A national food reserve agency is ending hand stacking at the depots and mills that bag its grain, flour and fertiliser. People there lift filled bags from the line to pallets all day. The agency needs a four-axis palletizing robot arm with a bag gripper and its own controller, to work in a fenced cell, in two or three shifts, in dusty halls at 0 to 40 °C.

The framework tender covers 150 robots a year at a middle price. Local fitters will look after them with ordinary tools and spares from the trade.

Sites differ, so the line may arrive from any side. Bags come on a roller conveyor with 60 mm rollers at 95 mm pitch, lengthways. They must stay level, must not be torn, and must be laid in line or a quarter turn either way, wherever the arm points. If power or air fails, arm and bag stay where they are. The agency owns other tools with the ISO 9409-1 face on a 125 mm bolt circle. The floor is concrete and takes M24 anchors.

| Need | Target |
|---|---|
| Load at the tool flange, gripper included | 160 kg |
| Bags | to 50 kg; 500–750 long, to 350 wide, 110–170 mm thick |
| Bag centres from the turning axis | 1.3 to 2.8 m |
| Stack, with its 150 mm pallet | 1.8 m high |
| Turn of the base | full 360°, at 130°/s |
| Turn of the tool | 300°/s |
| Output, with a 100° swing | at least 400 bags/h |
| Floor space | within 1.25 m square |
| Mass, complete | at most 2.5 t |
| Supply | 400 V three-phase, 13 kVA; air at 6 bar |
| Safety | ISO 10218-1, EN 60204-1 |

The designer's answer:

**Heights first**

The gripper decides how high the arm must go. I expect it to hang 0.54 m below the tool flange when shut, and 0.57 m as its fingers swing open. To carry a bag over a 1.8 m stack, the flange must rise to 2.34 m. To open over an empty pallet, it must come down to 0.72 m. Both must work at 1.3 m and at 2.8 m.

A column with a vertical slide would do this, but its long guide would stand open to flour dust. The joints of an arm need only rotary seals, so I take that. The shoulder is 390 mm ahead of the turning axis and 1,720 mm up; the lower arm is 1,220 mm, the forearm 1,300, and the flange sits 250 beyond the wrist. The controller stops the two links 13° short of a straight line, where they span 2,504 mm, so the reach is 390 + 2,504 + 250 = 3.14 m. At 2.8 m the flange covers heights from 0.47 to 2.63 m. At 1.3 m the lower arm leans back about 30° of its 44°, and the forearm points 113° down of its 126°.

The raised shoulder leaves room underneath. Four cast legs carry a table at 1,190 mm, and the controller stands between them on a floor plate 1,100 mm square. A cabinet beside the robot would take up more floor.

**Keeping weight off the elbow**

The bag must stay level. A fifth motor at the wrist could do it, but every kilogram there costs the shoulder 9.81 × 1.22 = 12 N m. Two levelling parallelograms do it without a drive: a rear rod from the turret to a bellcrank at the elbow, and a front rod from there to the wrist.

The forearm's drive follows the same logic. Motor and reducer weigh about 100 kg, and at the elbow they would add 1.2 kN m to the shoulder. I put both arm drives on the shoulder axis, face to face. J2 turns the lower arm; J3 turns a 580 mm crank, whose link pulls the forearm's tail.

With J3 held, the forearm moves parallel to itself, so the payload loads J2 only through the lower arm: 160 × 9.81 × 1.22 = 1.9 kN m. With the moving parts I estimate 5.8 kN m. A 40 N m motor on a 129:1 cycloidal reducer gives 40 × 129 × 0.8 = 4.1 kN m, which is too little alone. A counterweight of 3.45 kN m at half a metre would weigh 700 kg and break the mass limit. A spring balancer between turret and elbow pulls 14.1 kN on a 245 mm lever with the arm level, which gives 3.45 kN m. By estimate J2 then never holds more than 2.9 kN m. Over its full stroke the balancer's rod moves 0.4 l of air in and out of the can, which would carry flour to bush and springs, so the rod runs through a wiper and the vent has a filter. The rod's eye comes within 2 mm of the head, so the wiper is sunk; it takes 10 mm and leaves 40 for the bush.

J3 carries payload, wrist and half the front rod, (160 + 47 + 10) × 9.81 × 1.3 = 2.8 kN m, and about 0.3 for the forearm: 3.1 against 4.1 kN m.

J1 needs 130°/s, or 21.7 rpm. Through 132.7:1 the motor turns at 2,875 of its 3,000 rpm. Its 7.8 kN m peak works on about 3,500 kg m² at full reach, giving 2.2 rad/s², so a 100° swing takes at least 2√(1.75/2.2) = 1.8 s. J4 has an 8 N m motor and 55:1, for 350 N m. Bag and gripper have about 6 kg m², so it is quick enough. It turns 540°: ±180° to undo the base's turn, and ±90° for the pattern.

**The link's pull**

Near the stretched pose the link stands only 15° off the crank, on a lever of 580 × sin 15° = 150 mm. An emergency stop of 11 kN m then pulls 11/0.150 = 73 kN. The 50 mm pins, in quenched and tempered 42CrMo4, see 73,000 × 38.5/12,270 = 229 MPa, against a yield of 650. The pull would also tilt the reducers, so a 120 × 180 mm roller bearing between the hubs of crank and lower arm hands most of it back. The small pivots run on pairs of taper rollers, greased for life. Elbow and wrist have larger ones, with grease nipples, on hollow 70 mm shafts.

At 150 a year, sand castings pay for their patterns and put metal where the forces run. Legs, table, turret, lower arm, crank, link and rods are ductile iron. Forearm, bellcrank and wrist housing are A356 aluminium, as they hang furthest out; the forearm is a hollow box with 14 mm walls. Pins, flanges and caps are turned, cabinet and covers laser-cut and bent. Motors, reducers, ground gears, bearings, seals, cylinders and valves are bought.

**A full turn that still has a stop**

A fixed pin would cost some 20° of the turn. Mine rides on a slider. The turret's lug is 60 mm wide and the pin 40, so the pin must move 50 mm aside; it has 57 mm each way. In an overrun the slider folds up a 40 × 2.5 mm steel tube: about 95 kN over 100 mm takes 9.5 kJ, against 9 kJ at full reach and speed. J2 and J3 end on urethane buffers.

**Holding a sack in a swing**

Suction leaks on dusty woven bags, and side clamps squeeze them. I lift from below with two jaws of eight 16 mm stainless fingers at 95 mm pitch, which pass between the rollers with 9.5 mm to spare each side. The side plates stand 392 mm apart, and a press plate with 100 mm stroke holds the bag down.

At full speed the rated 107 kg under the gripper leans outward with 107 × 3.14 × 2.27² = 1.7 kN, or 485 N m on one jaw. The 80 mm cylinder holds only 2.82 kN × 137 mm, about 385 N m. A larger bore adds weight and still lets go without air, so I choose a cylinder with an end lock, good for 680 N m with or without air. Lengthways only friction holds the bag. Pointing outward at 2.8 m, it pulls with 50 × 2.8 × 2.27² = 0.72 kN, which asks for a coefficient of 0.72/(0.49 + 2 × 0.48) = 0.5. I can't count on that between woven sacks and smooth steel, hence change 4.

**Cables, cabinet, assembly**

Arm cables rise through a 70 mm tube in J1 and twist there. The wrist's follow post, rear rod and bellcrank into the forearm. A rotary union with slip ring takes air and signals across J4, so that no hose twists over the 540°. The amplifier's heat sink and the braking resistor sit outside the cabinet's back wall. Inside, 250 W at half the fan's free flow warm the air by 250/(1.2 × 1,005 × 0.025) = 8 K. The compressed air never enters the cabinet.

Assembly goes upward: pedestal, J1, turret; then lower arm, crank and link as one, lowered between the turret's cheeks, with reducers and motors slid in from both sides. Forearm, bellcrank, rods and a bench-built wrist follow, then balancer, controller, gripper and harness. The harness goes in with its plugs on, through split clamps, so a fitter can change it.

**Against the brief**

- 160 kg: met for holding torque by these sums; heating over a shift to be tested.
- Bags: met for size and mass (with the gripper 103 kg), but not held lengthways before change 4; that woven sacks do not tear is to be tested. There is 386 mm between the screw heads, and 88 to 188 mm of thickness; the finger rows are 681 mm long.
- Positions and stack: met at all four corners; at 2.8 m the shut gripper clears the stack by 0.29 m.
- Level bags: met by the geometry of the two parallelograms; what play in their bearings adds is to be tested.
- Upkeep: bearings, seals and cylinders are trade sizes, but reducers and their gears must come from the reducer's maker. Ordinary tools don't close the balancer: its springs need a press.
- Two or three shifts: life not shown; it has to be worked out for reducers, pivot bearings, springs and twisting cables.
- Base turn: met, 360°. Both speeds are met by gearing (J4's motor turns at 50 × 55 = 2,750 of 3,000 rpm), but above 1,300 rpm the large motors draw on short-time torque, to be tested.
- Output: to be tested. I budget 7.5 s a cycle, or 480 bags/h.
- Floor: met, 1.10 of 1.25 m. Mass: met by estimate, 2,228 of 2,500 kg.
- Tool face (M10 on 125 mm), roller gaps (9.5 mm each side) and air (forces taken at 6 bar): met. Eight 28 mm holes take M24 anchors, whose pull in the concrete has to be worked out. The transformer is rated at 13 kVA, but the draw over a full cycle is to be tested.
- Power or air failure: all four motors have brakes that close without current, and the jaws lock; to be proved on the first robot.
- Dust: not met before change 2 below, then to be tested. 0 and 40 °C: to be tested, the latter with about 48 °C inside the cabinet.
- Safety: not met before changes 1, 2 and 4 below. Two stop channels drop two contactors; conformity to be assessed.
- Price: not costed.

I accept some tight places, but not the first two. The crush tube has only 5% of energy in hand with the drive cut off, and falls 3.8 kJ short if it still pushes; once strengthened, it needs a drop test. The rear rod passes 3 mm over the motor housing's screw heads, which so long a casting can lose by bowing. The trunk cables wear by twisting, and long sheet edges need deburring by hand.

The model that follows doesn't have these changes yet; all five points must be settled before its release.

1. Strengthen the crush tube. If the controller's torque limit fails, the motor's 115 N m peak gives 115 × 132.7 × 0.8 = 12.2 kN m and pushes with 12.2/0.284 = 43 kN, so the tube must take more than 9 + 43 × 0.1 = 13.3 kJ; its wall has to be worked out, and pin, lug, bolts and J1's main bearings checked for the higher force.
2. Replace the braking resistor, whose fan draws flour dust over a hot element, by a dust-tight one that stays too cool outside to light settled flour. Its size and place have to be worked out: it will be larger, and the present one already passes close to the legs as the cabinet slides in.
3. Ask the agency whether it accepts reducers and gears as spares from their maker only, and a press for the balancer.
4. Give the gripper end stops that suit bags of 500 to 750 mm.
5. Thin the rear rod or mill its inner side.

design.py (build123d, millimetres) builds the pieces and their assembly, and ends with product, the parts list, where each made piece names the folder of its shop programs. Its other words: bodies: what moves as one, the first standing still; joins: how the copies of a body hold; joints: a tree, each at 0 in the pose drawn; flexible: thin and springy; stops: copies that meet at the end of a range; loops: pins that close a linkage; couples: gears, screws, belts and cables; followers: pushed along until they touch; springs: their two ends; order: each copy with the way it comes from, and how far; show: about six seconds of the product at work; stands: false if it is held, hung or bolted down; mounted: what a wall, door or bench holds; pushed: stays until it is moved on; yearly: how many are made in a year; spec: the ratings, loads, sizes and flows of such a product; drives: what moves each axis; tools: tool points with their payload; unit: two parts of one bought reducer or screw; harnesses: wires and cables with their ends, holds and runs, cut to length. Part 1 of 6:

FILE: design.py
"""Four-axis palletizing robot, 160 kg payload, on a pedestal with its controller, with a bag gripper.

Links are drawn as seen from the side: x along the link, y up, z toward the balancer's side ("near"; "far" is -z).
"""
import functools
import math
from collections import namedtuple
from contextlib import contextmanager

from build123d import *


HUB = "hub"  # in an outline (x, y, r) is a corner rounded by r, and (x, y, r, HUB) a circle that the outline wraps


def polar(length, angle, start=(0, 0)):
    return start[0] + length * math.cos(math.radians(angle)), start[1] + length * math.sin(math.radians(angle))


# ---- Axes and pose
SHOULDER = (390, 1720)
LOWER_ARM, FOREARM, WRIST_REACH, FLANGE_DROP = 1220, 1300, 250, 160
CRANK, TAIL_RISE = 580, 2
REAR_LEVER, REAR_ANGLE = 520, 150
FRONT_LEVER, FRONT_ANGLE = 590, 31
PEDESTAL_TURN, LOWER_ANGLE, FOREARM_ANGLE, GRIPPER_TURN = -40, 58, -28, 43
J1_TRAVEL, J4_TRAVEL = 360, 540
J2_BACK, J2_FORWARD = 44, 100  # from upright
J3_UP, J3_DOWN = 10, 126  # from level
OVERRUN, CHEST_OVERRUN = 1.5, 0.5  # from the end of a range to its hard stop; less at the chest's buffers, as rear rod and wrist lever have little room beyond
CRANK_ANGLE = FOREARM_ANGLE + 180 - TAIL_RISE
ELBOW = polar(LOWER_ARM, LOWER_ANGLE, SHOULDER)
WRIST = polar(FOREARM, FOREARM_ANGLE, ELBOW)
TAIL_PIN = polar(CRANK, 180 - TAIL_RISE)
REAR_PIN = polar(REAR_LEVER, REAR_ANGLE)
FRONT_PIN = polar(FRONT_LEVER, FRONT_ANGLE)

# ---- Shop standards
DRAFT, BLEND, LEAD_IN, GAP = 1.5, 6, 0.5, 5
SNUG, SLIP, PILOT_PLAY = 0.02, 0.04, 0.1  # play under a clamped bearing ring, of a slip fit, round a reducer's spigot
TIGHT, FIRM = 0.03, 0.07  # interference between shoulders, and where nothing else holds
STRETCH, SQUEEZE, SHIM = 1.03, 0.2, 0.5  # oversize of a rubber bush, squeeze of an O-ring, nominal shim
PITCH = {3: 0.5, 4: 0.7, 5: 0.8, 6: 1, 8: 1.25, 10: 1.5, 12: 1.75, 16: 2, 20: 2.5, 24: 3, 32: 1.5}
CLEARANCE = {3: 3.4, 4: 4.5, 5: 5.5, 6: 6.6, 8: 9, 10: 11, 12: 13.5, 16: 17.5, 20: 22}
COUNTERBORE = {5: 10, 6: 11, 8: 15, 10: 18, 12: 20, 16: 26, 20: 34}
SUNK_HEAD = 2.24  # ISO 10642, in thread diameters
PORT, GREASE_WAY = (10, 1), 6  # grease ports are M10 x 1
DOWEL, ZERO_D = (12, 24), 8  # locating dowels; the holes that take a pin when an axis is mastered
DOWEL_FLOAT = 1  # a dowel that only clocks a piece is free by this much each way in its slot
EDGE_BREAK = 0.5  # on cut edges that a hand meets

# ---- Small pivots: a pin with two taper roller bearings 32010 in an eye, greased for life
# The pin has one diameter from its seat into the first bearing: 100 MPa of bending at the drive link's 32 kN, 230 at the 73 kN of an emergency stop.
SMALL_BEARING = (50, 80, 20, 20, 15.5)  # bore, outside, width in all, cone, cup
SMALL_SEAL, CAGE_D = (50, 62, 5), 72
EYE_R, EYE_WIDTH, EYE_FLOOR, EYE_LIP = 57, 60, 11, 2
PIN_D, PIN_SPIGOT, PIN_COLLAR, PIN_SEAT, LONG_SEAT = SMALL_BEARING[0], 50, (57, 5), 55, 80
TAIL_SPIGOT, TAIL_HOLE = 95, 32  # spreads the drive link's force over the aluminium tail
SMALL_CAP_D, SMALL_CAP_PCD, CAP_THICK = 106, 92, 6
WASHER_D, WASHER_THICK, COLLAR_D = 44, 6, 48

# ---- Elbow and wrist pivots: a hollow shaft on two taper roller bearings 32014 in a fork
LARGE_BEARING = (70, 110, 25, 25, 19)
BELL_SHOULDER, BELL_SEAL = 10, (80, 110, 10)  # the bellcrank runs on two more, back to back against a shoulder in its hub and greased for life
LARGE_SEAL, NOSE_SEAL, CONE_SHOULDER = (80, 100, 7), (60, 75, 8), (77, 4)
EAR, EAR_FLOOR, EAR_LIP, EAR_PORT = 55, 16, 3, 13
EAR_OUTLET = (250, 17)  # the near wrist ear's cap is closed, so spent grease leaves by a plug between cup and cap: angle, depth from the face
CONE_SHIM = 1  # peeled from 2 in leaves of 0.025; bearing widths and machining ask 0.8 to 1.55
ELBOW_HALF, TIP_HALF = 90, 70  # the forearm's faces
ELBOW_FACE, WRIST_FACE = ELBOW_HALF + GAP + EAR, TIP_HALF + GAP + EAR
SHAFT_D, SHAFT_BORE, SHAFT_WINDOW, LINER = LARGE_BEARING[0], 50, (76, 36), 2
LARGE_CAP_D, LARGE_CAP_PCD, CAP_SPIGOT, CAP_BOSS = 138, 123, 14, (90, 11)
ELBOW_WINDOW, WRIST_WINDOW, LOCK_FLAT = -65, 180, (14, 2)
RING_NUT = (70, 92, 12)  # KM14, M70 x 2

# ---- Pedestal
FLOOR_SIDE, FLOOR_THICK, FLOOR_CORNER, ANCHOR_D, ANCHOR = 1100, 25, 40, 28, (500, 250)
LEG_TOP, LEG_HALF, LEG_WALL, FOOT_TOP, END_STOCK = 1130, 72, 12, 62, 5
LEG_OUTLINE = [(402, FLOOR_THICK - END_STOCK, 15), (672, FLOOR_THICK - END_STOCK, 15), (672, 65, 15), (610, 67, 10), (610, 920, 120), (528, LEG_TOP + END_STOCK, 15),
               (285, LEG_TOP + END_STOCK, 15), (285, 1075, 20), (400, 975, 300), (460, 790, 500), (460, 67, 10), (402, 65, 15)]
LEG_ROOM = [(472, 65, 20), (598, 65, 20), (598, 918, 108), (537, 1078, 20), (312, 1078, 10), (410, 982, 312), (472, 792, 512)]
LEG_WINDOWS = [(460, 220), (460, 620)]
TOE_SEATS, TOE_RELIEF = [(623, 690), (447, 385)], 20
FOOT_BOLTS, TABLE_BOLTS, LEG_DOWEL = [(640, -36), (640, 36), (431, 0)], [(340, 0), (460, -36), (460, 36)], 400
TABLE_HALF, TABLE_CUT, TABLE_UNDER, TABLE_TOP, TABLE_SEAT, TABLE_RING_R = 410, 300, 1136, 1190, 1200, 250
TABLE_PAD = (385, 210, 140)  # radius, length, width
TABLE_BOSSES, TABLE_BOSS = [(175, 335), (-150, -335)], (200, 110, 1228)
BOSS_POCKET = (110, 80, 68)
EYEBOLTS, EYEBOLT_D = (378, 170), 24  # four M24 threads by which the folded robot is lifted

# ---- J1: hollow cycloidal reducer of the RV-320C class
J1_CASE_D, J1_FLANGE_D, J1_CASE_PCD, J1_CASE_BOLTS, J1_FLANGE = 380, 440, 410, 16, 35
J1_CARRIER_D, J1_CARRIER_PCD, J1_BOTTOM, J1_FACE = 316, 280, 1150, 1279
J1_RATIO = 35.61
Gears = namedtuple("Gears", "module wheel pinion face web bore pcd screw level")
J1_GEARS = Gears(2.5, 92, 24, 25, 12, 96, 114, 6, 1292)
J1_OFFSET, J1_BEARING = J1_GEARS.module * (J1_GEARS.wheel + J1_GEARS.pinion) / 2, 232
J1_TUBE = (70, 80, 104, 175)  # bore, outside, flange, length
BACKLASH, PILOT_DEPTH, TUBE_FLANGE = 0.1, 4, 6
PINION_BEARING, PINION_BEARING_LOW, PINION_SHOULDER = (55, 90, 18), -106, (61, 4)  # 6011-2RS takes the tooth load off the motor's shaft; level from the motor's flange
J1_OUTLET_R, J1_ZERO = 110, (0, -232)

# ---- J1 stop: a lug under the turret carries a sliding pin along, which leaves a full turn; x runs along the slide
# In an overrun the slider folds up one of two soft tubes, which is then replaced: 80 kN and 15 of friction over 100 mm take 9.5 kJ within 19 degrees.
# Arm, load and rotor bring 9 kJ at full reach and speed; the drive alone pushes with 27 kN, and leaves the tube whole.
STOP_LUG, STOP_R = (210, 335, 60, 1420), 284  # the lug: from, to, width, top
STOP_PIN, STOP_SLIDER, STOP_PLAY, STOP_FREE = (40, 100), (100, 60, 55), 1, 57  # the slider runs free this far each way
CRUSH_TUBE, CRUSH_PIN = (40, 2.5, 140), (6, 65, 10)  # outside, wall, length; the pin that holds it: diameter, length, from the tube's end
STOP_ROOM = (2 * (STOP_FREE + CRUSH_TUBE[2]) + STOP_SLIDER[0], STOP_SLIDER[1] + STOP_PLAY, STOP_SLIDER[2] + STOP_PLAY)
STOP_BLOCK, STOP_SLOT, STOP_CORNER, STOP_PAD = (STOP_ROOM[0] + 50, 120, 70), (370, STOP_PIN[0] + 2), 10.5, (410, 132)
STOP_ROWS, STOP_PITCH, STOP_SUNK = 45, 90, 25

# ---- Turret; outlines are measured from the shoulder axis
DECK, DECK_R, DECK_THICK, SKIRT_R, SKIRT_IN, SKIRT_LOW = 1340, 245, 34, 218, 197, 1252
GEAR_ROOM_R, GEAR_ROOM_TOP, PINION_ROOM_R, PINION_ROOM_LOW = 122, 1324, 42, 1286
MOTOR_PAD, MOTOR_PAD_TOP, TUBE_SEAT, TUBE_SPOT_D = 178, 1445, DECK - 2, 106
CHEEK_IN, CHEEK_MID, CHEEK_OUT, RING_IN, RING_OUT, RING_R = 158, 190, 222, 135, 240, 207
CHEEK_OUTLINE = [(-345, -405, 16), (-150, -405, 60), (50, -325, 60), (0, 0, 198, HUB), (-320, -205, 150)]
CHEEK_PANEL = [(-306, -368, 14), (-158, -368, 40), (0, -305, 14), (20, -236, 14), (-160, -215, 150), (-222, -100, 12), (-286, -218, 110)]
CHEEK_FLOOR, CHEEK_CLAMP = 204, (-190, -295)
CHEST_NOSE, CHEST_SLOPE, CHEST_BUFFER = (110, -301), 31, 45  # the slope lies parallel to the lower arm's face at its stop; the buffers' place on it
CHEST_OUTLINE = [(-250, -398, 10), (-150, -398, 50), (95, -335, 10), (*CHEST_NOSE, 10), (*polar(90, 180 - CHEST_SLOPE, CHEST_NOSE), 40), (-130, -290, 80)]
CHEST_POCKET, CHEST_RIB = [(-135, -430, 5), (75, -375, 5), (75, -317, 10), (0, -290, 20), (-135, -325, 20)], 30
POST_IN, POST_OUT, POST_FACE = 178, 235, 250
POST_OUTLINE = [(REAR_PIN[0] - 50, -402, 16), (-412, -402, 16), (-412, 50, 50), (-150, 50, 16), (-90, 152, 16), (-365, 152, 50), (*REAR_PIN, 50, HUB)]
POST_TOP = 2034  # a flat that the casting stands on while its underside is cut
POST_RIBS, RIB = [(-310, 132, 150, 16), (-255, 98, 16, 68)], 12  # middle, width, height
BALANCER_LUG, LUG_R = (0, 250), 42
LUG_OUTLINE = [(-125, 150, 8), (125, 150, 8), (*BALANCER_LUG, 38, HUB)]
CLAMP_FACE = 315  # the cable clamps of post, rear rod and bellcrank stand on this plane
POST_CLAMP, BELL_CLAMP, ROD_CLAMPS = (-456, 40), polar(215, REAR_ANGLE - 5), (230, 600, 950)
POST_COVER, POST_COVER_LEVEL, POST_COVER_LIP, POST_COVER_SCREWS = (92, 140, 230), -165, 45, (20, 95)  # width, depth, length
ROD_COVER, COVER_SHEET = (55, 38, 170), 1.5
J2_BUFFER_RIB = [(-75, -288, 0), (-26, -275, 0), (-16, -212, 10)]  # from one edge of a buffer's seat round to the other
J3_BUFFER_RIB = [(-218, -250, 5), (-199, -268, 10), (-190, -350, 0), (-168, -332, 0), (-176, -264, 10), (-163, -240, 5)]

# ---- J2 and J3: cycloidal reducers of the RV-450E class; z from the link's face
LINK_FACE = 130
RV_CASE_D, RV_FLANGE_D, RV_PCD, RV_BOLTS, RV_SEAT, RV_FLANGE = 328, 370, 345, 24, 75, 25
RV_CARRIER_D, RV_CARRIER_PCD, RV_LENGTH, RV_RATIO = 264, 216, 104, 129
RV_INNER_PCD, RV_OUTLET, RV_OUTLET_DEPTH = 160, (114, 135), 22  # the grease outlet: radius, bearing
HOUSING_D, HOUSING_FLANGE, HOUSING_HEIGHT, HOUSING_RECESS_D = 380, 20, 75, 388  # the rear rod passes 3 over the screws' heads
HOUSING_BOSS_R, HOUSING_BEVEL, HOUSING_PILOT, HOUSING_ROOF = 138, 16, 8, 36

# ---- Shoulder: a roller bearing between the hubs of lower arm and crank hands the drive link's force back; levels from the lower arm's far face
# It takes 57 kN of an emergency stop's 73 (static rating 183), and leaves the J2 reducer 10.4 kN m of tilt (17.6 allowed); in work 5.5 (8.8 allowed).
SUPPORT_BEARING, SUPPORT_RACE, SUPPORT_SEAL, SUPPORT_CLIP = (120, 180, 28), (135, 165, 15), (140, 170, 12), (117.7, 126.5, 2.5)  # race: under and over the rollers, their length
SUPPORT_FLANGE, SUPPORT_PCD, SUPPORT_SCREWS, SUPPORT_PAD = (210, 12), 180, 12, (130, 240, 40)  # the pad in the arm: bore, outside, thickness
SUPPORT_MOUTH, SUPPORT_END, SUPPORT_SHOULDER, SUPPORT_HOLLOW = 19, 71, (132, 2), (90, 55)
SUPPORT_RING, SUPPORT_PORT, SUPPORT_RIB = (166, 224), (315, 73), (30, 58)  # in the crank; the grease way: bearing, level; its rib: width, level
SUPPORT_NOOK = (106, 16, 14)  # cored under the bearing, where the grease way ends: reach, width, height

# ---- Servo motors: flanges 176 and 130 square, as sold
Motor = namedtuple("Motor", "side pilot pcd screw shaft shaft_length key body cap end_screw rotor stack")
LARGE_MOTOR = Motor(176, 114.3, 200, 12, 35, 50, (10, 8, 32), 228, 28, 8, 110, 140)  # its rotor gives 40 N m at 16 kPa in the air gap
SMALL_MOTOR = Motor(130, 110, 145, 8, 24, 45, (8, 7, 28), 150, 30, 6, 65, 75)
SHAFT_SHOULDER, MOTOR_FLANGE, KEYWAY_DEPTH, AIR_GAP = 5, 16, 3.3, 1

# ---- Lower arm
LOWER_MID, LOWER_WALL, LOWER_HUB_R, LOWER_HUB_FAR, HUB_WALL = 45, 12, 190, -5, 44
LOWER_OUTLINE = [(-20, -165, 30), (168, -235, 30), (262, -172, 200), (1000, -172, 400), (LOWER_ARM, 0, 92, HUB), (900, 58, 900), (-20, 50, 30)]
LOWER_NEAR = [(-100, 120, 0), (1400, 147, 0)]
LOWER_FAR = [(-100, 2, 0), (215, 2, 120), (340, -50, 200), (800, -50, 220), (970, -144, 160), (1400, -144, 0)]
LOWER_ROOM = [(60, -160, 20), (995, -160, 60), (1082, -66, 25), (1096, -22, 25), (872, 45, 100), (60, 38, 20)]
LOWER_FORK = [(800, 82, 10), (1113, -13, 30), (1095, -72, 30), (972, -205, 10), (1380, -205, 20), (1380, 170, 20), (800, 170, 20)]
LOWER_WINDOWS, WINDOW = (390, 590, 790), (110, 66)
ROOT_WINDOW = (250, -5, 46, 66)  # in the far wall: middle, length, width
LOWER_BUFFERS, BUFFER = [(880, -15), (880, -75)], (50, 40)
HEEL_ANGLE, HEEL_R, HEEL_LEVEL, J2_ZERO = 112, 228, 65, (212, -58)  # J2 is mastered upright

# ---- Crank and bowed link
CRANK_NEAR, CRANK_MID, CRANK_HUB_R = -10, -38, 178
LINK_SIDE = CRANK_NEAR - PIN_SEAT  # the face of crank and tail that carries the link's pins
CRANK_OUTLINE = [(60, -62, 16), (280, 12, 300), (440, 8, 150), (CRANK, 0, 53, HUB), (460, 145, 220), (60, 150, 16)]
CRANK_FAR = [(0, -122, 0), (270, -122, 150), (440, -61, 150), (720, -61, 0)]
CRANK_PANELS = [[(195, 18, 10), (305, 38, 10), (305, 116, 10), (150, 120, 10)], [(330, 38, 10), (490, 30, 10), (505, 72, 10), (435, 116, 60), (330, 116, 10)]]
CRANK_NOSE, NOSE_FACES = [(161, 40, 8), (161, 232, 8), (-12, 165, 8)], (-30, -70)  # x toward the buffer; it passes between lower arm and drive link
CRANK_BUFFER, J3_ZERO, J3_ZERO_ANGLE = (230, 148, -66), (235, 45), 148
LINK_OUTLINE = [(0, 0, 50, HUB), (250, 58, 220), (970, 58, 220), (LOWER_ARM, 0, 50, HUB), (970, 168, 330), (230, 168, 330)]
LINK_PANELS = [[(92, 24, 14), (245, 80, 240), (596, 80, 14), (596, 146, 14), (236, 146, 300), (78, 66, 14)],
               [(624, 80, 14), (975, 80, 240), (1128, 24, 14), (1142, 64, 14), (964, 146, 300), (624, 146, 14)]]
LINK_HALF, PANEL_DEPTH, CRANK_POCKETS = 25, 13, (75, 30)
ROD_HALF, ROD_THICK = 19, 20

# ---- Forearm
FOREARM_WALL, ELBOW_HUB_R, TIP_R, TAIL_NEAR, LOCK_LEVEL = 14, 78, 70, 35, 55
FOREARM_OUTLINE = [(*TAIL_PIN, 54, HUB), (-340, -12, 900), (-60, -30, 100), (95, -30, 40), (185, 132, 150), (1110, -68, 500), (FOREARM, 0, 66, HUB),
                   (1105, 70, 450), (310, 282, 700), (-205, 282, 330)]
FOREARM_SIDE = [(-150, 85, 600), (250, 85, 3000), (900, 66, 3000), (1450, 66, 0)]
FOREARM_NEAR, FOREARM_FAR = [(-700, 27, 0), (-470, 30, 400), *FOREARM_SIDE], [(-700, 56, 0), (-380, 60, 900), *FOREARM_SIDE]
FOREARM_ROOM = [(-520, -11, 16), (-340, 2, 914), (-60, -16, 86), (87, -16, 26), (178, 148, 164), (1111, -54, 486), (FOREARM, 0, 52, HUB),
                (1103, 56, 464), (308, 268, 686), (-201, 268, 316), (-520, 92, 16)]
BEAM, BEAM_ANGLE = (700, 100), -13.5  # the straight part's middle line
TOP_WINDOWS, UNDER_WINDOWS, TAIL_WINDOW = (-230, 40, 290), (-90, 170), (-345, 203, 30)
BEAM_CLAMPS, BEAM_CLAMP_LEVEL = (-230, 290), -48
SIDE_PAD = (5, 178, 155, 150)  # middle, width, height

# ---- Bellcrank and wrist
LEVER_FACE = 110
FRONT_ROD_MID = LEVER_FACE + GAP + EYE_WIDTH / 2
BELL_MID = FRONT_ROD_MID + GAP + EYE_WIDTH
BELL_HUB_R = 88
BELL_OUTLINE = [(0, 0, 82, HUB), (*FRONT_PIN, 51, HUB), (0, 105, 200), (*REAR_PIN, 51, HUB)]
BELL_PANELS = [[(*polar(165, a), 42, HUB), (*polar(length - 115, a), 30, HUB)] for length, a in ((FRONT_LEVER, FRONT_ANGLE), (REAR_LEVER, REAR_ANGLE))]
WRIST_UNDER, WRIST_DECK, WRIST_R, WRIST_EAR_R, LEVER_IN, LEVER_MID = -70, 20, 116, 76, 76, 92
WRIST_EAR = [(0, 0, 67, HUB), (235, -66, 12), (235, 14, 12), (130, 22, 100)]
LEVER_OUTLINE = [(0, 0, 64, HUB), (335, -64, 30), (*FRONT_PIN, 47, HUB)]
LEVER_WINDOW = [(130, 104, 6), (300, 104, 10), (300, 200, 5), (366, 200, 6), (366, 40, 14), (474, 246, 8), (436, 290, 8)]
WRIST_GLAND = (WRIST_REACH, 70)
LEVER_BOSS_R = 40  # the pin boss's inner end stays clear of the forearm with J3 on its buffer
LEVER_RIBS, LEVER_RIB = [(110, -2, 10, 76), (160, -8, 10, 88), (205, -10, 10, 92), (295, -10, 10, 92), (205, -54, 210, 12)], 10  # middle, width, height
J4_ZERO = (52, -192)  # takes the gauge that masters J4 by the tool flange's free dowel hole

# ---- J4: hollow cycloidal reducer of the RV-50C class; levels from the wrist pivot
J4_CASE_D, J4_PILOT_D, J4_CASE_PCD, J4_CASE_LOW = 222, 186, 204, -125
J4_CARRIER_D, J4_CARRIER_PCD, J4_FACE, J4_RATIO = 150, 100, -135, 32.54
J4_GEARS = Gears(2, 88, 52, 20, 10, 82, 98, 5, -52)
J4_OFFSET = J4_GEARS.module * (J4_GEARS.wheel + J4_GEARS.pinion) / 2
J4_ROOM_TOP, J4_ROOM_LOW = -26, -58
J4_TUBE, TUBE_SEAL = (63, 70, 96, 153), (70, 85, 8)
TOOL_D, TOOL_BORE, TOOL_PCD, TOOL_RECESS = 160, 63, 125, (80, 8)  # after ISO 9409-1-125: 80 H7 recess, ten M10 and two 10 H7 dowel holes
J4_OUTLET, J4_DOWEL = -97, (8, 16, 130)  # the dowel: diameter, length, pitch circle
# Air and the gripper's signals cross J4 in a rotary union with slip ring; it hangs in the tube, and a pin in the tool flange takes its rotor along.
UNION_D, UNION_FLANGE, UNION_HEAD, UNION_SPINDLE, UNION_JOINT, UNION_END, UNION_PIN = 60, 4, (64, 20, 50), (30, 60), -120, -150, (24, 19)

# ---- Motor pinions: levels from the motor's flange
Pinion = namedtuple("Pinion", "gears motor hub face end seat floor journal", defaults=[()])
J1_PINION = Pinion(J1_GEARS, LARGE_MOTOR, 52, 29, -155, -75, -60, [(PINION_SHOULDER[0], PINION_BEARING_LOW - PINION_SHOULDER[1], PINION_BEARING_LOW),
                                                                    (PINION_BEARING[0] + SNUG, PINION_BEARING_LOW, PINION_BEARING_LOW + PINION_BEARING[2] + 1)])
J4_PINION = Pinion(J4_GEARS, SMALL_MOTOR, 42, 22, -73, -64, -54)

# ---- Balancer: along its axis from the lower pin
BALANCER_MID = 272
BALANCER_PIN = (SHOULDER[0] + BALANCER_LUG[0], SHOULDER[1] + BALANCER_LUG[1])
BALANCER_LENGTH = math.dist(BALANCER_PIN, ELBOW)
CAN_D, CAN_WALL, CAN_LENGTH, HEAD_THICK, HEAD_BOSS, CAN_SCREWS = 230, 10, 740, 22, 40, 12
NEEDLE_BEARING, THRUST_RING = (40, 62, 23), (50, 68, 1.4)  # NA4908-2RS between two flanged bronze rings (bore, flange, its thickness)
BALANCER_EYE_R, BALANCER_EYE_WIDTH, BALANCER_SHANK = 41, 36, 72
CAN_BORE, CAN_HONING, HEAD_SPIGOT = CAN_D - 2 * CAN_WALL, 0.05, 6  # drawn cylinder tube, honed out by this much a side and greased
BALANCER_ROD_D, BALANCER_ROD, PISTON_D, PISTON_THICK, PISTON_SUNK = 40, 720, CAN_BORE - 2, 35, 21
GUIDE_RING, BREATHERS = (25, 2.5), (4, 80, 16)  # ISO 10766 wear band: width, thickness; holes through the piston: number, pitch circle, bore
GUIDE_BUSH, ROD_LEAD = (40.14, 50, 40), (0.4, 2)  # the bore closes to 40.07 when the bush is pressed in
ROD_WIPER = (BALANCER_ROD_D, GUIDE_BUSH[1], 7, 10)  # rod, outside, case, case with lip; sunk, as the rod's eye comes within 2 of the head
OUTER_SEAT, INNER_SEAT = (160, 8), (120, 12)  # steps that centre the springs' end coils: diameter, height
SPRING_GUIDE, GUIDE_SPIGOT, GUIDE_NOSE = (90, INNER_SEAT[0], 330), (100, 20), (4, 25)  # a tube that keeps the slender inner spring straight: bore, outside, length
# Two nested shot-peened springs of opposite hand, 38 N/mm together: 3.6 kN with the lower arm upright, 15.8 kN fully forward; each has 4 mm of air round it
Spring = namedtuple("Spring", "outside wire coils free")
OUTER_SPRING, INNER_SPRING = Spring(202, 20, 12, 790), Spring(154, 16, 16, 760)
CAN_START = BALANCER_LENGTH - BALANCER_SHANK - HEAD_BOSS - HEAD_THICK - CAN_LENGTH
SPRING_START = CAN_START + HEAD_SPIGOT
SPRING_FITTED = BALANCER_SHANK + BALANCER_ROD - SPRING_START
INNER_START, INNER_FITTED = SPRING_START + OUTER_SEAT[1], SPRING_FITTED - 2 * OUTER_SEAT[1]
UPPER_CAP_D, LOWER_CAP_D, EYE_CAP_THICK = 84, 68, 16

# ---- Gripper: x along the jaw shafts, z = 0 at the tool flange
ADAPTER_D, ADAPTER_BORE, ADAPTER_HEIGHT, ADAPTER_WINDOW = 150, 55, 104, (215, -70, 32)  # window: bearing, level, bore
ADAPTER_ROOM = (95, -12)  # bored out from below: diameter, up to
PLATE, PLATE_THICK, PLATE_CORNER = (500, 660), 12, 3
PLATE_UNDER = -ADAPTER_HEIGHT - PLATE_THICK
PLATE_HOLE = (115, -150, 50)
CHANNEL, CHANNEL_SCREWS = (60, 50, 5), (-290, -70, 70, 290)
PILLOW_HEIGHT, PILLOW_BOLTS, PILLOW_FOOT, PILLOW_X = 33.3, 95, 15, 170  # UCP204
JAW_AXIS = (170, PLATE_UNDER - PILLOW_HEIGHT)
JAW_SHAFT_D, JAW_SHAFT = 20, 460
ARM_X, ARM_THICK, ARM_IN, ARM_DROP = (-215, -115, 115, 215), 15, 28, 290
ARM_HUB_R, ARM_PIN_D, FINGER_PIN_D, FINGER_TIP = 24, 6, 4, 3
ARM_OUTLINE = [(0, 0, ARM_HUB_R, HUB), (ARM_IN, -125, 150), (ARM_IN, -ARM_DROP, 0), (62, -ARM_DROP, 0), (80, -105, 200)]
PUSH_ROD, PUSH_ROD_D = (51, -165), 16
BAR, BAR_LENGTH, BAR_MID = 30, 700, 45
FINGERS, FINGER_PITCH, FINGER_D, FINGER_DROP, FINGER_REACH, FINGER_BEND = 8, 95, 16, 92, 195, 32
SIDE_PLATE, SIDE_PLATE_TOP, SIDE_SCREW_LEVEL, SIDE_LIP, SHEET = (680, 115), -200, -250, 25, 2
# In a swing at full speed and reach the rated load leans on the outer jaw with 485 N m. On its lever of 137 a jaw cylinder pulls 385 N m at 6 bar,
# and its lock, a sprung bolt that drops in when the jaw is shut, holds 680 N m with or without air; the opening air draws the bolt.
JAW_CYLINDER_X, JAW_PIVOT, JAW_STROKE = 92, (-265, -47), 80
JAW_BORE, JAW_ROD_D, JAW_BODY, JAW_EYE = 80, 20, (96, 36, 130 + JAW_STROKE), (42, 21)  # ISO 21287; body: side, from, to
JAW_PISTON, JAW_LOCK = (90, 110), (32, 16)  # the piston: from, to; the lock's cap: diameter, height
CLEVIS, CLEVIS_LUG, CLEVIS_SLOT, CLEVIS_PIN_D = 50, 18, (JAW_EYE[1] + 0.4, 44), 16
PRESS_BODY, PRESS_STROKE, PRESS_OUT, PRESS_YOKE = (44, 104, 200), 100, 80, 12
PRESS_PLATE = (520, 140, 15)
VALVE_X, VALVE, VALVE_PORTS, VALVE_INPUTS = -155, (60, 130, 55), (-50, -30, -10, 10, 30, 50), [(-19, 40), (-19, -40)]

# ---- Controller cabinet and battery box, in the pedestal's frame
CABINET, CABINET_LOW, CABINET_SHEET, CABINET_FLOOR, CABINET_LIP = (600, 410, 575), 65, 2.5, 5, 60
CABINET_FEET, FOOT_TUBE, FLOOR_EARTH = (255, 165), (20, 40), (-380, 60)
LUG, SOCKET, SPINDLE, FAN, CELL = (28, 3), 8, 6, (120, 38, 105), (34.2, 61.5)
BATTERY_BOX, BATTERY_AT = (120, 130, 170), (0, -335)
BOARD, BOARD_HOLES, BOARD_HOLE_D, BOARD_THICK, STANDOFF = (150, 110), (70, 50), 3.2, 1.6, 14 - CABINET_SHEET
CLINCH_HOLE, STUD_HOLE, STANDOFF_HOLE, FAN_HOLE = 6.4, 5, 4.2, 114
FILTER, FILTER_BASE, LOUVRES = (150, 14), 2, 8
GASKET, EARTH_BAR, EARTH_PITCH = (24, 2), (150, 15, 10), 25
RAIL_GAP = 0.5  # at each end of a door rail, closed with seam sealer
TRUNK_D, WRIST_BUNDLE_D, TOOL_BUNDLE_D, MAINS_D, HOSE = 39, 22, 18, 12, (12, 8)
CLAMP, CLAMP_HEIGHT, CLAMP_SCREWS = (30, 50, 43), 25, 33  # DIN 3015-1 group 3 on a 7 spacer
TRUNK_CLAMP, TRUNK_SCREWS, TRUNK_PAD, TRUNK_AT = (30, 71, 58), 52, 15, (270, -30)  # DIN 3015-1 group 5 on a pad welded to the closed roof
# The amplifiers' heat sink (0.3 kW) and the braking resistor (up to 2 kW) stand behind the back wall, each with its own fans; the 0.25 kW left inside warm the air by 8 K.
HEAT_SINK, SINK_FINS, SINK_FANS, SINK_CUT = (240, 180, 55), 19, 40, (250, 190)
DUCT, DUCT_FLANGE, DUCT_LEVEL, DUCT_SLOT, DUCT_SLOTS, DUCT_PITCH = (270, 500, 60), 25, 275, (45, 10), 14, 16
RESISTOR_NECK, RESISTOR_VENT, RESISTOR_VENTS = (70, -70), (8, 150), (7, 20, 220)  # the neck: diameter, level; the vents: number in a row, pitch, between the two rows
# The arm's cables enter from the side, each through a sealing insert of its own size in a split frame
ENTRY, ENTRY_CUT, ENTRY_SCREWS, ENTRY_PITCH = (147, 58, 17), (112, 36), (65, 16), (22, 19)  # cut-out and screws of a 24-pole heavy-duty socket
ENTRY_ROWS = [{"backup": 4.2, "amp 1": 14.2, "amp 2": 14.2, "amp 3": 14.2, "amp 4": 10}, {"card 1": 6.1, "card 2": 6.1, "card 3": 6.1, "card 4": 6.1, "tool": 6.8}]


# ======== Shapes that many pieces share
ON_FLOOR = (Align.CENTER, Align.CENTER, Align.MIN)
HANGING = (Align.CENTER, Align.CENTER, Align.MAX)
FLIP = Rot(180, 0, 0)
UPRIGHT = Rot(90, 0, 0)  # stands a side view up


def side(point, angle=0):
    return Pos(point[0], 0, point[1]) * UPRIGHT * Rot(0, 0, angle)


def facing(point, way, x=None):
    return Plane(origin=point, z_dir=way, x_dir=x).location


def circle_of(count, pcd, start=0, without=()):
    return [Rot(0, 0, start + 360 * k / count) * Pos(pcd / 2, 0) for k in range(count) if k not in without]


def corners_of(x, y):
    return [Pos(sx * x, sy * y) for sx, sy in ((1, 1), (-1, 1), (-1, -1), (1, -1))]


def on(frame, places, then=Pos()):
    return [frame * place * then for place in places]


def oblong(x, y, length, width, r):
    return [(x + sx * length / 2, y + sy * width / 2, r) for sx, sy in ((-1, -1), (1, -1), (1, 1), (-1, 1))]


def outline(rows):
    """A face bounded by straights and tangent arcs; the rows run counter-clockwise."""
    def left(angle):
        return Vector(-math.sin(angle), math.cos(angle))

    marks = [(Vector(row[:2]), row[2] if HUB in row else 0) for row in rows]
    ways = [math.atan2((b - a).Y, (b - a).X) - math.asin((rb - ra) / (b - a).length) for (a, ra), (b, rb) in zip(marks, marks[1:] + marks[:1])]
    arcs = []
    for k, row in enumerate(rows):
        centre, r, turn = marks[k][0], row[2], (ways[k] - ways[k - 1]) % math.tau
        if HUB not in row:
            turn = math.remainder(turn, math.tau)
            r = math.copysign(r, turn)
            centre += left(ways[k - 1] + turn / 2) * r / math.cos(turn / 2)
        arcs.append([centre - left(ways[k - 1] + turn * share) * r for share in (0, 0.5, 1)])
    with BuildSketch() as sketch:
        with BuildLine():
            for k, arc in enumerate(arcs):
                Line(arcs[k - 1][2], arc[0])
                if rows[k][2]:
                    ThreePointArc(*arc)
        make_face()
    face = sketch.face()
    return face if face.normal_at().Z > 0 else -face


def section(points):
    """Half the section of a round piece, from (r, z) points."""
    return Face(Wire.make_polygon([(r, 0, z) for r, z in points]))


def stepped(*steps, inside=False):
    """(r, z) points of cylinders (diameter, from, to) in a row, with a lead-in on every edge that stands out."""
    points, out = [], -1 if inside else 1
    for k, (d, start, end) in enumerate(steps):
        first = k == 0 or out * (d - steps[k - 1][0]) > 4 * LEAD_IN
        last = k == len(steps) - 1 or out * (d - steps[k + 1][0]) > 4 * LEAD_IN
        points += [(d / 2 - out * LEAD_IN, start), (d / 2, start + LEAD_IN)] if first else [(d / 2, start)]
        points += [(d / 2, end - LEAD_IN), (d / 2 - out * LEAD_IN, end)] if last else [(d / 2, end)]
    return points


class Round(namedtuple("Round", "outside inside", defaults=[()])):
    """A turned piece: its outer and inner contour, both with z rising."""

    def section(self):
        return section([*self.outside, *(self.inside[::-1] or [(0, self.outside[-1][1]), (0, self.outside[0][1])])])


def sleeve(bore, outside, length):
    return Round(stepped((outside, 0, length)), stepped((bore, 0, length), inside=True))


def slab(rows, mid, near, far, edge):
    """A cast body with that outline at its parting z = mid, drafted toward both faces, its edges rounded. A face is a level, or rows (x, z, radius)."""
    halves = []
    for way, face in ((1, near), (-1, far)):
        crown = [(x, abs(z - mid), r) for x, z, r in face] if isinstance(face, list) else None
        with BuildPart() as half:
            extrude(outline(rows), max(z for _, z, _ in crown) + 1 if crown else abs(face - mid), taper=DRAFT)
            if crown:
                extrude(Plane.XZ * outline([(crown[0][0], -1, 0), (crown[-1][0], -1, 0), *crown[::-1]]), FOREARM, both=True, mode=Mode.INTERSECT)
            if edge:
                rim = [e for f in half.faces() if f.normal_at().Z > 0.5 for e in f.edges()]
                fillet([e for e in rim if rim.count(e) == 1], edge)
        halves.append(Pos(0, 0, mid) * (half.part if way > 0 else half.part.mirror(Plane.XY)))
    return halves[0] + halves[1]


def thinner(face, wall):
    return [(x, z - wall, r) for x, z, r in face]


def boss(centre, r, mid, near, far, edge=1.5):
    """A round cast boss, drafted from its parting to both faces."""
    lean = math.tan(math.radians(DRAFT))
    with BuildPart() as part:
        revolve(Plane.XZ * outline([(0, far, 0), (r - (mid - far) * lean, far, edge), (r, mid, 0), (r - (near - mid) * lean, near, edge), (0, near, 0)]), Axis.Z)
    return Pos(*centre) * part.part


def ring_boss(bore, outside, floor, top):
    """A cast ring on a floor, blended into it on both sides."""
    inner, outer = bore / 2 - 2 * BLEND, outside / 2 + 2 * BLEND
    with BuildPart() as part:
        revolve(Plane.XZ * outline([(inner, floor - 1, 0), (outer, floor - 1, 0), (outer, floor, 0), (outside / 2, floor, BLEND), (outside / 2, top, 0),
                                    (bore / 2, top, 0), (bore / 2, floor, BLEND), (inner, floor, 0)]), Axis.Z)
    return part.part


def barrel(centre, d, start, end):
    return Solid.make_cylinder(d / 2, abs(end - start), Plane((*centre, min(start, end))))


def pad(rows, level, height, taper=10):
    """A drafted pad or panel that narrows away from that level, upward or downward."""
    with BuildPart() as part:
        extrude(outline(rows), abs(height), taper=taper)
    return Pos(0, 0, level) * (part.part if height > 0 else part.part.mirror(Plane.XY))


def inside_corners(body):
    """The sharp inside edges of a casting, where it takes a blend."""
    sides = {}
    for face in body.faces():
        for edge in face.edges():
            sides.setdefault(edge, []).append(face)
    normals = {edge: [face.normal_at(edge @ 0.5) for face in faces] for edge, faces in sides.items() if len(faces) == 2}
    return [edge for edge, (a, b) in normals.items() if a.dot(b) < 0.95 and body.solid().is_inside(edge @ 0.5 + (a - b).normalized() * 0.3)]


def window(x, y, angle, mid):
    """An oval opening through a cast wall, with the print that carries the core."""
    with BuildPart() as part:
        with BuildSketch(Plane.XZ):
            Ellipse(WINDOW[0] / 2, WINDOW[1] / 2)
        extrude(amount=WINDOW[1], both=True)
        add(slab(oblong(0, 0, 2 * WINDOW[0], 1.2 * WINDOW[1], 5), 0, WINDOW[1], -WINDOW[1], 0), mode=Mode.INTERSECT)
    return Pos(x, y, mid) * Rot(0, 0, angle) * part.part


class Seat(namedtuple("Seat", "at steps")):
    """A stepped bore with a lead-in: at is its mouth, z pointing out; steps are (diameter, depth)."""

    def solid(self):
        points, level = [(0, 1), (self.steps[0][0] / 2 + LEAD_IN, 1), (self.steps[0][0] / 2 + LEAD_IN, 0)], LEAD_IN
        for d, depth in self.steps:
            points, level = [*points, (d / 2, -level), (d / 2, -depth)], depth
        return self.at * Solid.revolve(section([*points, (0, -level)]), 360, Axis.Z)


class Drilling(namedtuple("Drilling", "at d depth kind through head sink fine", defaults=["plain", True, 0, 0, 0])):
    """A plain, tapped or reamed hole: at is its mouth, z pointing out; head is a counterbore (diameter, depth), sink a countersink's diameter, fine a fine thread's pitch."""

    def pitch(self):
        return self.fine or PITCH[self.d]

    def core(self):
        """Diameter and depth of the drill."""
        if self.kind == "tap":
            return round(self.d - self.pitch() + 0.01, 1), self.depth + 3 * self.pitch()
        return (self.d - (0.2 if self.d < 13 else 0.5), self.depth) if self.kind == "ream" else (self.d, self.depth)

    def solid(self):
        r, (drill, reach), above = self.d / 2, self.core(), 0.5
        points = [(r, above)]
        if self.head:
            points = [(self.head[0] / 2, above), (self.head[0] / 2, -self.head[1]), (r, -self.head[1])]
        if self.sink:
            points = [(self.sink / 2, above), (self.sink / 2, 0), (r, r - self.sink / 2)]
        end = [(0, -self.depth)] if self.through else [(drill / 2, -self.depth), (drill / 2, -reach), (0, -reach - 0.3 * drill)]
        return self.at * Solid.revolve(section(dict.fromkeys([(0, above), *points, (r, -self.depth), *end])), 360, Axis.Z)


class DowelSlot(namedtuple("DowelSlot", "at d depth", defaults=[DOWEL[0], DOWEL[1] / 2 + 1])):
    """A slot whose flanks (H7) clock a piece on a dowel: at is its mouth, z pointing out, x in line with the pilot or dowel that locates the piece."""

    def face(self):
        with BuildSketch() as slot:
            SlotCenterToCenter(2 * DOWEL_FLOAT, self.d)
        return self.at * slot.face()

    def solid(self):
        return Solid.extrude(self.face(), self.at.z_axis.direction * -self.depth)


def tapped(places, size, depth, through=False, head=0):
    return [Drilling(at, size, depth, "tap", through, head) for at in places]


def clear(places, size, depth, sunk=0, countersunk=False):
    return [Drilling(at, CLEARANCE[size], depth, head=sunk and (COUNTERBORE[size], sunk), sink=countersunk * SUNK_HEAD * size) for at in places]


def reamed(places, d, depth, through=False):
    return [Drilling(at, d, depth, "ream", through) for at in places]


def dowel_holes(*places):
    return reamed(places, DOWEL[0], DOWEL[1] / 2 + 1)


def ports(places, depth, through=True):
    return [Drilling(at, PORT[0], depth, "tap", through, fine=PORT[1]) for at in places]


def solids(holes):
    return [hole.solid() for hole in holes]


def mouths(body, d, level):
    """The edges of the holes of that diameter in a level face."""
    return [edge for edge in body.edges().filter_by(GeomType.CIRCLE) if abs(2 * edge.radius - d) < 0.01 and abs(edge.arc_center.Z - level) < 0.01]


def both_faces(centre, level):
    return [Pos(*centre, level), Pos(*centre, -level) * FLIP]


# ======== Bolt patterns and bores that mating pieces share
SMALL_CAP_SCREWS = circle_of(4, SMALL_CAP_PCD, 45)
LARGE_CAP_SCREWS = circle_of(4, LARGE_CAP_PCD, 45)
RV_CASE_SCREWS = circle_of(RV_BOLTS, RV_PCD, 7.5)
# The carriers' screws are of class 12.9: by friction alone they pass five times the rated torque, as an emergency stop asks.
RV_CARRIER_SCREWS = [*[place for k in range(4) for place in circle_of(3, RV_CARRIER_PCD, 37.5 + 15 * k)], *circle_of(3, RV_INNER_PCD, 60)]
RV_DOWEL, RV_OUTLET_AT = Pos(RV_CARRIER_PCD / 2, 0, -PILOT_DEPTH), Pos(*polar(*RV_OUTLET), -PILOT_DEPTH)
J1_CASE_SCREWS = circle_of(J1_CASE_BOLTS, J1_CASE_PCD)
J1_CARRIER_SCREWS = circle_of(18, J1_CARRIER_PCD, J1_BEARING, without=[0])
J1_DOWEL_BEARING = J1_BEARING + 190
J1_DOWEL = Pos(*polar(J1_CARRIER_PCD / 2, J1_DOWEL_BEARING), J1_FACE)
J4_CASE_SCREWS = circle_of(12, J4_CASE_PCD, 90, without=[0, 6])
J4_CARRIER_SCREWS = circle_of(12, J4_CARRIER_PCD, 15)
J4_DOWEL_AT = Rot(0, 0, 45) * Pos(J4_DOWEL[2] / 2, 0)
CLAMP_HOLES = [Pos(0, way * CLAMP_SCREWS / 2) for way in (-1, 1)]
CLAMP_PAD = oblong(0, 0, CLAMP[0] + 12, CLAMP[1] + 12, 10)
EYE_STEPS = [(SMALL_BEARING[1] + SNUG, EYE_WIDTH - EYE_FLOOR), (CAGE_D, EYE_WIDTH - EYE_LIP - SMALL_SEAL[2]), (SMALL_SEAL[1], EYE_WIDTH - EYE_LIP), (PIN_D + 4, EYE_WIDTH + 1)]
EAR_STEPS = [(LARGE_BEARING[1] - TIGHT, EAR - EAR_FLOOR), (LARGE_SEAL[1], EAR - EAR_LIP), (LARGE_SEAL[0] + 4, EAR + 1)]
CARRIER_STEPS = [(RV_CARRIER_D + PILOT_PLAY, PILOT_DEPTH)]


def motor_screws(motor):
    return circle_of(4, motor.pcd, 45)


def tube_screws(tube):
    return circle_of(4, (tube[1] + tube[2]) / 2)


def pin_seat(at):
    """The pin is pressed in, and a screw holds it down on the floor."""
    return Seat(at, [(PIN_D, PIN_SPIGOT)])


def seat_hole(at, length=PIN_SEAT):
    return clear([at * Pos(0, 0, -PIN_SPIGOT)], 12, length - PIN_SPIGOT)


def seat_thread(at):
    return tapped([at * Pos(0, 0, -PIN_SPIGOT)], 12, LONG_SEAT - PIN_SPIGOT, through=True)


def on_rim(centre, r, angle, level, parting):
    """A place on the drafted side of a boss, z pointing out."""
    return Pos(*centre, level) * Rot(0, 0, angle) * facing((r - abs(level - parting) * math.tan(math.radians(DRAFT)), 0, 0), (1, 0, 0))


def ear_ports(nipples, ear_r):
    """Grease enters between an ear's seal and its bearing."""
    return [*tapped(nipples, 6, 8), *[Drilling(at, 5, ear_r - LARGE_SEAL[1] / 2 + 1) for at in nipples]]


def hub_holes(face, plug, hub_r):
    """A link's screws for its reducer, and the way by which old grease leaves after crossing the reducer."""
    return [*tapped(on(face * Pos(0, 0, -PILOT_DEPTH), RV_CARRIER_SCREWS), 16, 26), *ports([plug], 10, False),
            Drilling(face * RV_OUTLET_AT, GREASE_WAY, RV_OUTLET_DEPTH, through=False), Drilling(plug, GREASE_WAY + 2, hub_r - RV_OUTLET[0] - 2, through=False)]


def eye_holes(*mouths):
    return tapped([at for mouth in mouths for at in on(mouth, SMALL_CAP_SCREWS)], 5, 12)


def ear_holes(*mouths):
    return tapped([at for mouth in mouths for at in on(mouth, LARGE_CAP_SCREWS)], 5, 12)


# ======== Castings: the outer body, the cored rooms, then the machined seats and holes
UP = Rot(-90, 0, 0)  # a hole that opens upward in a side view
LEGS = [Rot(0, 0, 45 + 90 * k) for k in range(4)]
LEG_HOLES = [*clear([Pos(x, FOOT_TOP, z) * UP for x, z in FOOT_BOLTS], 20, FOOT_TOP - FLOOR_THICK), *tapped([Pos(x, LEG_TOP, z) * UP for x, z in TABLE_BOLTS], 20, 36),
             *dowel_holes(Pos(LEG_DOWEL, LEG_TOP) * UP)]


def leg_body():
    return slab(LEG_OUTLINE, 0, LEG_HALF, -LEG_HALF, 12)


def leg_core():
    with BuildPart() as core:
        add(slab(LEG_ROOM, 0, LEG_HALF - LEG_WALL, LEG_WALL - LEG_HALF, 8))
        add([window(x, y, 90, 0) for x, y in LEG_WINDOWS])
    return core.part


def make_leg():
    with BuildPart() as leg:
        add(leg_body())
        add(leg_core(), mode=Mode.SUBTRACT)
        split(bisect_by=Plane(Pos(0, FLOOR_THICK) * UP))
        split(bisect_by=Plane(Pos(0, LEG_TOP) * UP), keep=Keep.BOTTOM)
        with BuildSketch():
            for start, end in TOE_SEATS:
                with Locations(((start + end) / 2, FOOT_TOP + TOE_RELIEF / 2)):
                    SlotCenterToCenter(abs(end - start), TOE_RELIEF)
        extrude(amount=LEG_HALF, both=True, mode=Mode.SUBTRACT)
        add(solids(LEG_HOLES), mode=Mode.SUBTRACT)
    return leg.part


TABLE_MID = TABLE_UNDER + 12
TABLE_SCREWS = [leg * Pos(x, y, TABLE_TOP) for leg in LEGS for x, y in TABLE_BOLTS]
TABLE_DOWELS = [leg * Pos(LEG_DOWEL, 0, LEG_TOP) for leg in LEGS[::2]]
STOP_SEAT = Pos(-STOP_R, 0, TABLE_SEAT) * Rot(0, 0, 90)
STOP_BOLTS, STOP_DOWELS = [Pos(k * STOP_PITCH, way * STOP_ROWS) for k in range(-2, 3) for way in (1, -1)], [Pos(way * 1.5 * STOP_PITCH, STOP_ROWS) for way in (1, -1)]
BATTERY_SCREWS = [Pos(way * (BATTERY_BOX[0] / 2 + 10), 0) for way in (-1, 1)]
TABLE_SEATS = [Seat(Pos(0, 0, TABLE_SEAT), [(J1_CASE_D + PILOT_PLAY, TABLE_SEAT - TABLE_UNDER + 1)])]
TABLE_HOLES = [*clear(TABLE_SCREWS, 20, TABLE_TOP - LEG_TOP, sunk=21), *tapped(on(Pos(0, 0, TABLE_SEAT), J1_CASE_SCREWS), 12, 24),
               *tapped(on(Pos(*BATTERY_AT, TABLE_UNDER) * FLIP, BATTERY_SCREWS), 6, 14), *dowel_holes(*on(Pos(), TABLE_DOWELS, FLIP)),
               *tapped(on(STOP_SEAT, STOP_BOLTS), 12, 24), *dowel_holes(*on(STOP_SEAT, STOP_DOWELS)),
               *tapped(on(Pos(0, 0, TABLE_TOP), corners_of(*EYEBOLTS)), EYEBOLT_D, TABLE_TOP - TABLE_UNDER, through=True), *reamed([Pos(*J1_ZERO, TABLE_SEAT)], ZERO_D, 12)]

def table_body():
    rim = [(*tuple(Vector(TABLE_HALF, y).rotate(Axis.Z, 90 * k))[:2], 30) for k in range(4) for y in (-TABLE_CUT, TABLE_CUT)]
    with BuildPart() as body:
        add(slab(rim, TABLE_MID, TABLE_TOP, TABLE_UNDER, 8))
        add(Solid.make_cone(TABLE_RING_R, TABLE_RING_R - 8, TABLE_SEAT - TABLE_TOP, Plane.XY.offset(TABLE_TOP)))
        add([leg * pad(oblong(TABLE_PAD[0], 0, *TABLE_PAD[1:], 15), TABLE_UNDER, LEG_TOP - TABLE_UNDER, 30) for leg in LEGS])
        add([pad(oblong(x, y, *TABLE_BOSS[:2], 25), TABLE_TOP, TABLE_BOSS[2] - TABLE_TOP) for x, y in TABLE_BOSSES])
        fillet(body.edges().group_by(Axis.Z)[-1], 6)
        fillet(inside_corners(body), BLEND)
        add(pad(oblong(-STOP_R, 0, *STOP_PAD[::-1], 8), TABLE_TOP, TABLE_SEAT - TABLE_TOP))
        fillet(inside_corners(body), BLEND)
    return body.part


def table_cores():
    return [slab(oblong(x, y, *BOSS_POCKET[:2], 25), TABLE_MID, TABLE_UNDER + BOSS_POCKET[2], TABLE_UNDER - 40, BLEND) for x, y in TABLE_BOSSES]


def make_table():
    with BuildPart() as table:
        add(table_body())
        add(table_cores() + solids(TABLE_SEATS + TABLE_HOLES), mode=Mode.SUBTRACT)
        chamfer(mouths(table, COUNTERBORE[20], TABLE_TOP) + mouths(table, J1_CASE_D + PILOT_PLAY, TABLE_UNDER), EDGE_BREAK)
        chamfer(mouths(table, EYEBOLT_D, TABLE_TOP) + mouths(table, EYEBOLT_D, TABLE_UNDER), EDGE_BREAK)
    return table.part


ON_BLOCK, STOP_PIN_LOW = Pos(0, 0, STOP_BLOCK[2]), 2
CRUSH_TUBES = [facing((way * STOP_ROOM[0] / 2, 0, STOP_ROOM[2] / 2), (-way, 0, 0), (0, 0, 1)) for way in (1, -1)]
CRUSH_PINS = [ON_BLOCK * Pos(way * (STOP_ROOM[0] / 2 - CRUSH_PIN[2]), 0) for way in (1, -1)]
CRUSH_TUBE_HOLES = [Drilling(facing((CRUSH_TUBE[0] / 2, 0, CRUSH_PIN[2]), (1, 0, 0)), CRUSH_PIN[0], CRUSH_TUBE[0])]  # the first fold starts here
STOP_BLOCK_HOLES = [*clear(on(ON_BLOCK, STOP_BOLTS), 12, STOP_BLOCK[2], sunk=STOP_SUNK), *dowel_holes(STOP_DOWELS[0] * FLIP),
                    *[Drilling(at, CRUSH_PIN[0], STOP_BLOCK[2] - STOP_ROOM[2]) for at in CRUSH_PINS]]
STOP_DOWEL_SLOT = DowelSlot(STOP_DOWELS[1] * FLIP)
SLIDER_SEAT = Seat(Pos(0, 0, STOP_SLIDER[2]), [(STOP_PIN[0], STOP_SLIDER[2] - STOP_PIN_LOW), (STOP_PIN[0] - 6, STOP_SLIDER[2] + 1)])
STOP_PIN_SHAPE = Round(stepped((STOP_PIN[0] + FIRM, 0, STOP_PIN[1])))


def make_stop_block():
    with BuildPart() as block:
        Box(*STOP_BLOCK, align=ON_FLOOR)
        with BuildSketch():
            RectangleRounded(*STOP_ROOM[:2], STOP_CORNER)
        extrude(amount=STOP_ROOM[2], mode=Mode.SUBTRACT)
        with BuildSketch():
            SlotOverall(*STOP_SLOT)
        extrude(amount=STOP_BLOCK[2], mode=Mode.SUBTRACT)
        chamfer(block.edges().group_by(Axis.Z)[-1], EDGE_BREAK)
        add(solids([*STOP_BLOCK_HOLES, STOP_DOWEL_SLOT]), mode=Mode.SUBTRACT)
        chamfer(mouths(block, COUNTERBORE[12], STOP_BLOCK[2]), EDGE_BREAK)
    return block.part


def make_stop_slider():
    with BuildPart() as slider:
        Box(*STOP_SLIDER, align=ON_FLOOR)
        add(SLIDER_SEAT.solid(), mode=Mode.SUBTRACT)
    return slider.part


def make_stop_pin():
    return turned(STOP_PIN_SHAPE)


def make_crush_tube():
    return round_tube(*CRUSH_TUBE, CRUSH_TUBE_HOLES)


AT_SHOULDER = side(SHOULDER)
SHOULDER_SIDES = on(AT_SHOULDER, both_faces((0, 0), LINK_FACE))  # J2, J3
J1_MOTOR = Rot(0, 0, J1_BEARING) * Pos(J1_OFFSET, 0, MOTOR_PAD_TOP) * Rot(0, 0, -90)
POST_PIN = AT_SHOULDER * Pos(*REAR_PIN, -POST_FACE) * FLIP
LUG_PIN = AT_SHOULDER * Pos(*BALANCER_LUG, RING_OUT)
POST_CLAMP_AT = AT_SHOULDER * Pos(*POST_CLAMP, -CLAMP_FACE) * Rot(0, 0, 90) * FLIP
POST_COVER_AT = AT_SHOULDER * facing((POST_OUTLINE[0][0], POST_COVER_LEVEL, -CHEEK_MID), (0, 1, 0), (1, 0, 0)) * Rot(0, 0, -DRAFT)
COVER_SCREWS = [facing((0, POST_COVER_SCREWS[0], way * POST_COVER_SCREWS[1]), (-1, 0, 0)) for way in (1, -1)]
CHEEK_CLAMPS_AT = on(AT_SHOULDER * Pos(*CHEEK_CLAMP) * Rot(0, 0, 15), both_faces((0, 0), CHEEK_FLOOR))
J2_BACK_BUFFER = Rot(0, 0, 90 + J2_BACK + OVERRUN + HEEL_ANGLE) * Pos(HEEL_R, BUFFER[1], HEEL_LEVEL) * UP * FLIP
J3_UP_BUFFER = Rot(0, 0, 180 - TAIL_RISE + J3_UP + OVERRUN) * Pos(*CRANK_BUFFER) * Pos(0, BUFFER[1]) * UP * FLIP
TURRET_BUFFERS = on(AT_SHOULDER, [*[Pos(*polar(CHEST_BUFFER, 180 - CHEST_SLOPE, CHEST_NOSE), z) * Rot(0, 0, -CHEST_SLOPE) * UP for z in (30, 95, sum(NOSE_FACES) / 2)], J2_BACK_BUFFER, J3_UP_BUFFER])
J1_GREASE = Rot(0, 0, 150) * Pos(GEAR_ROOM_R - 14, 0, DECK)
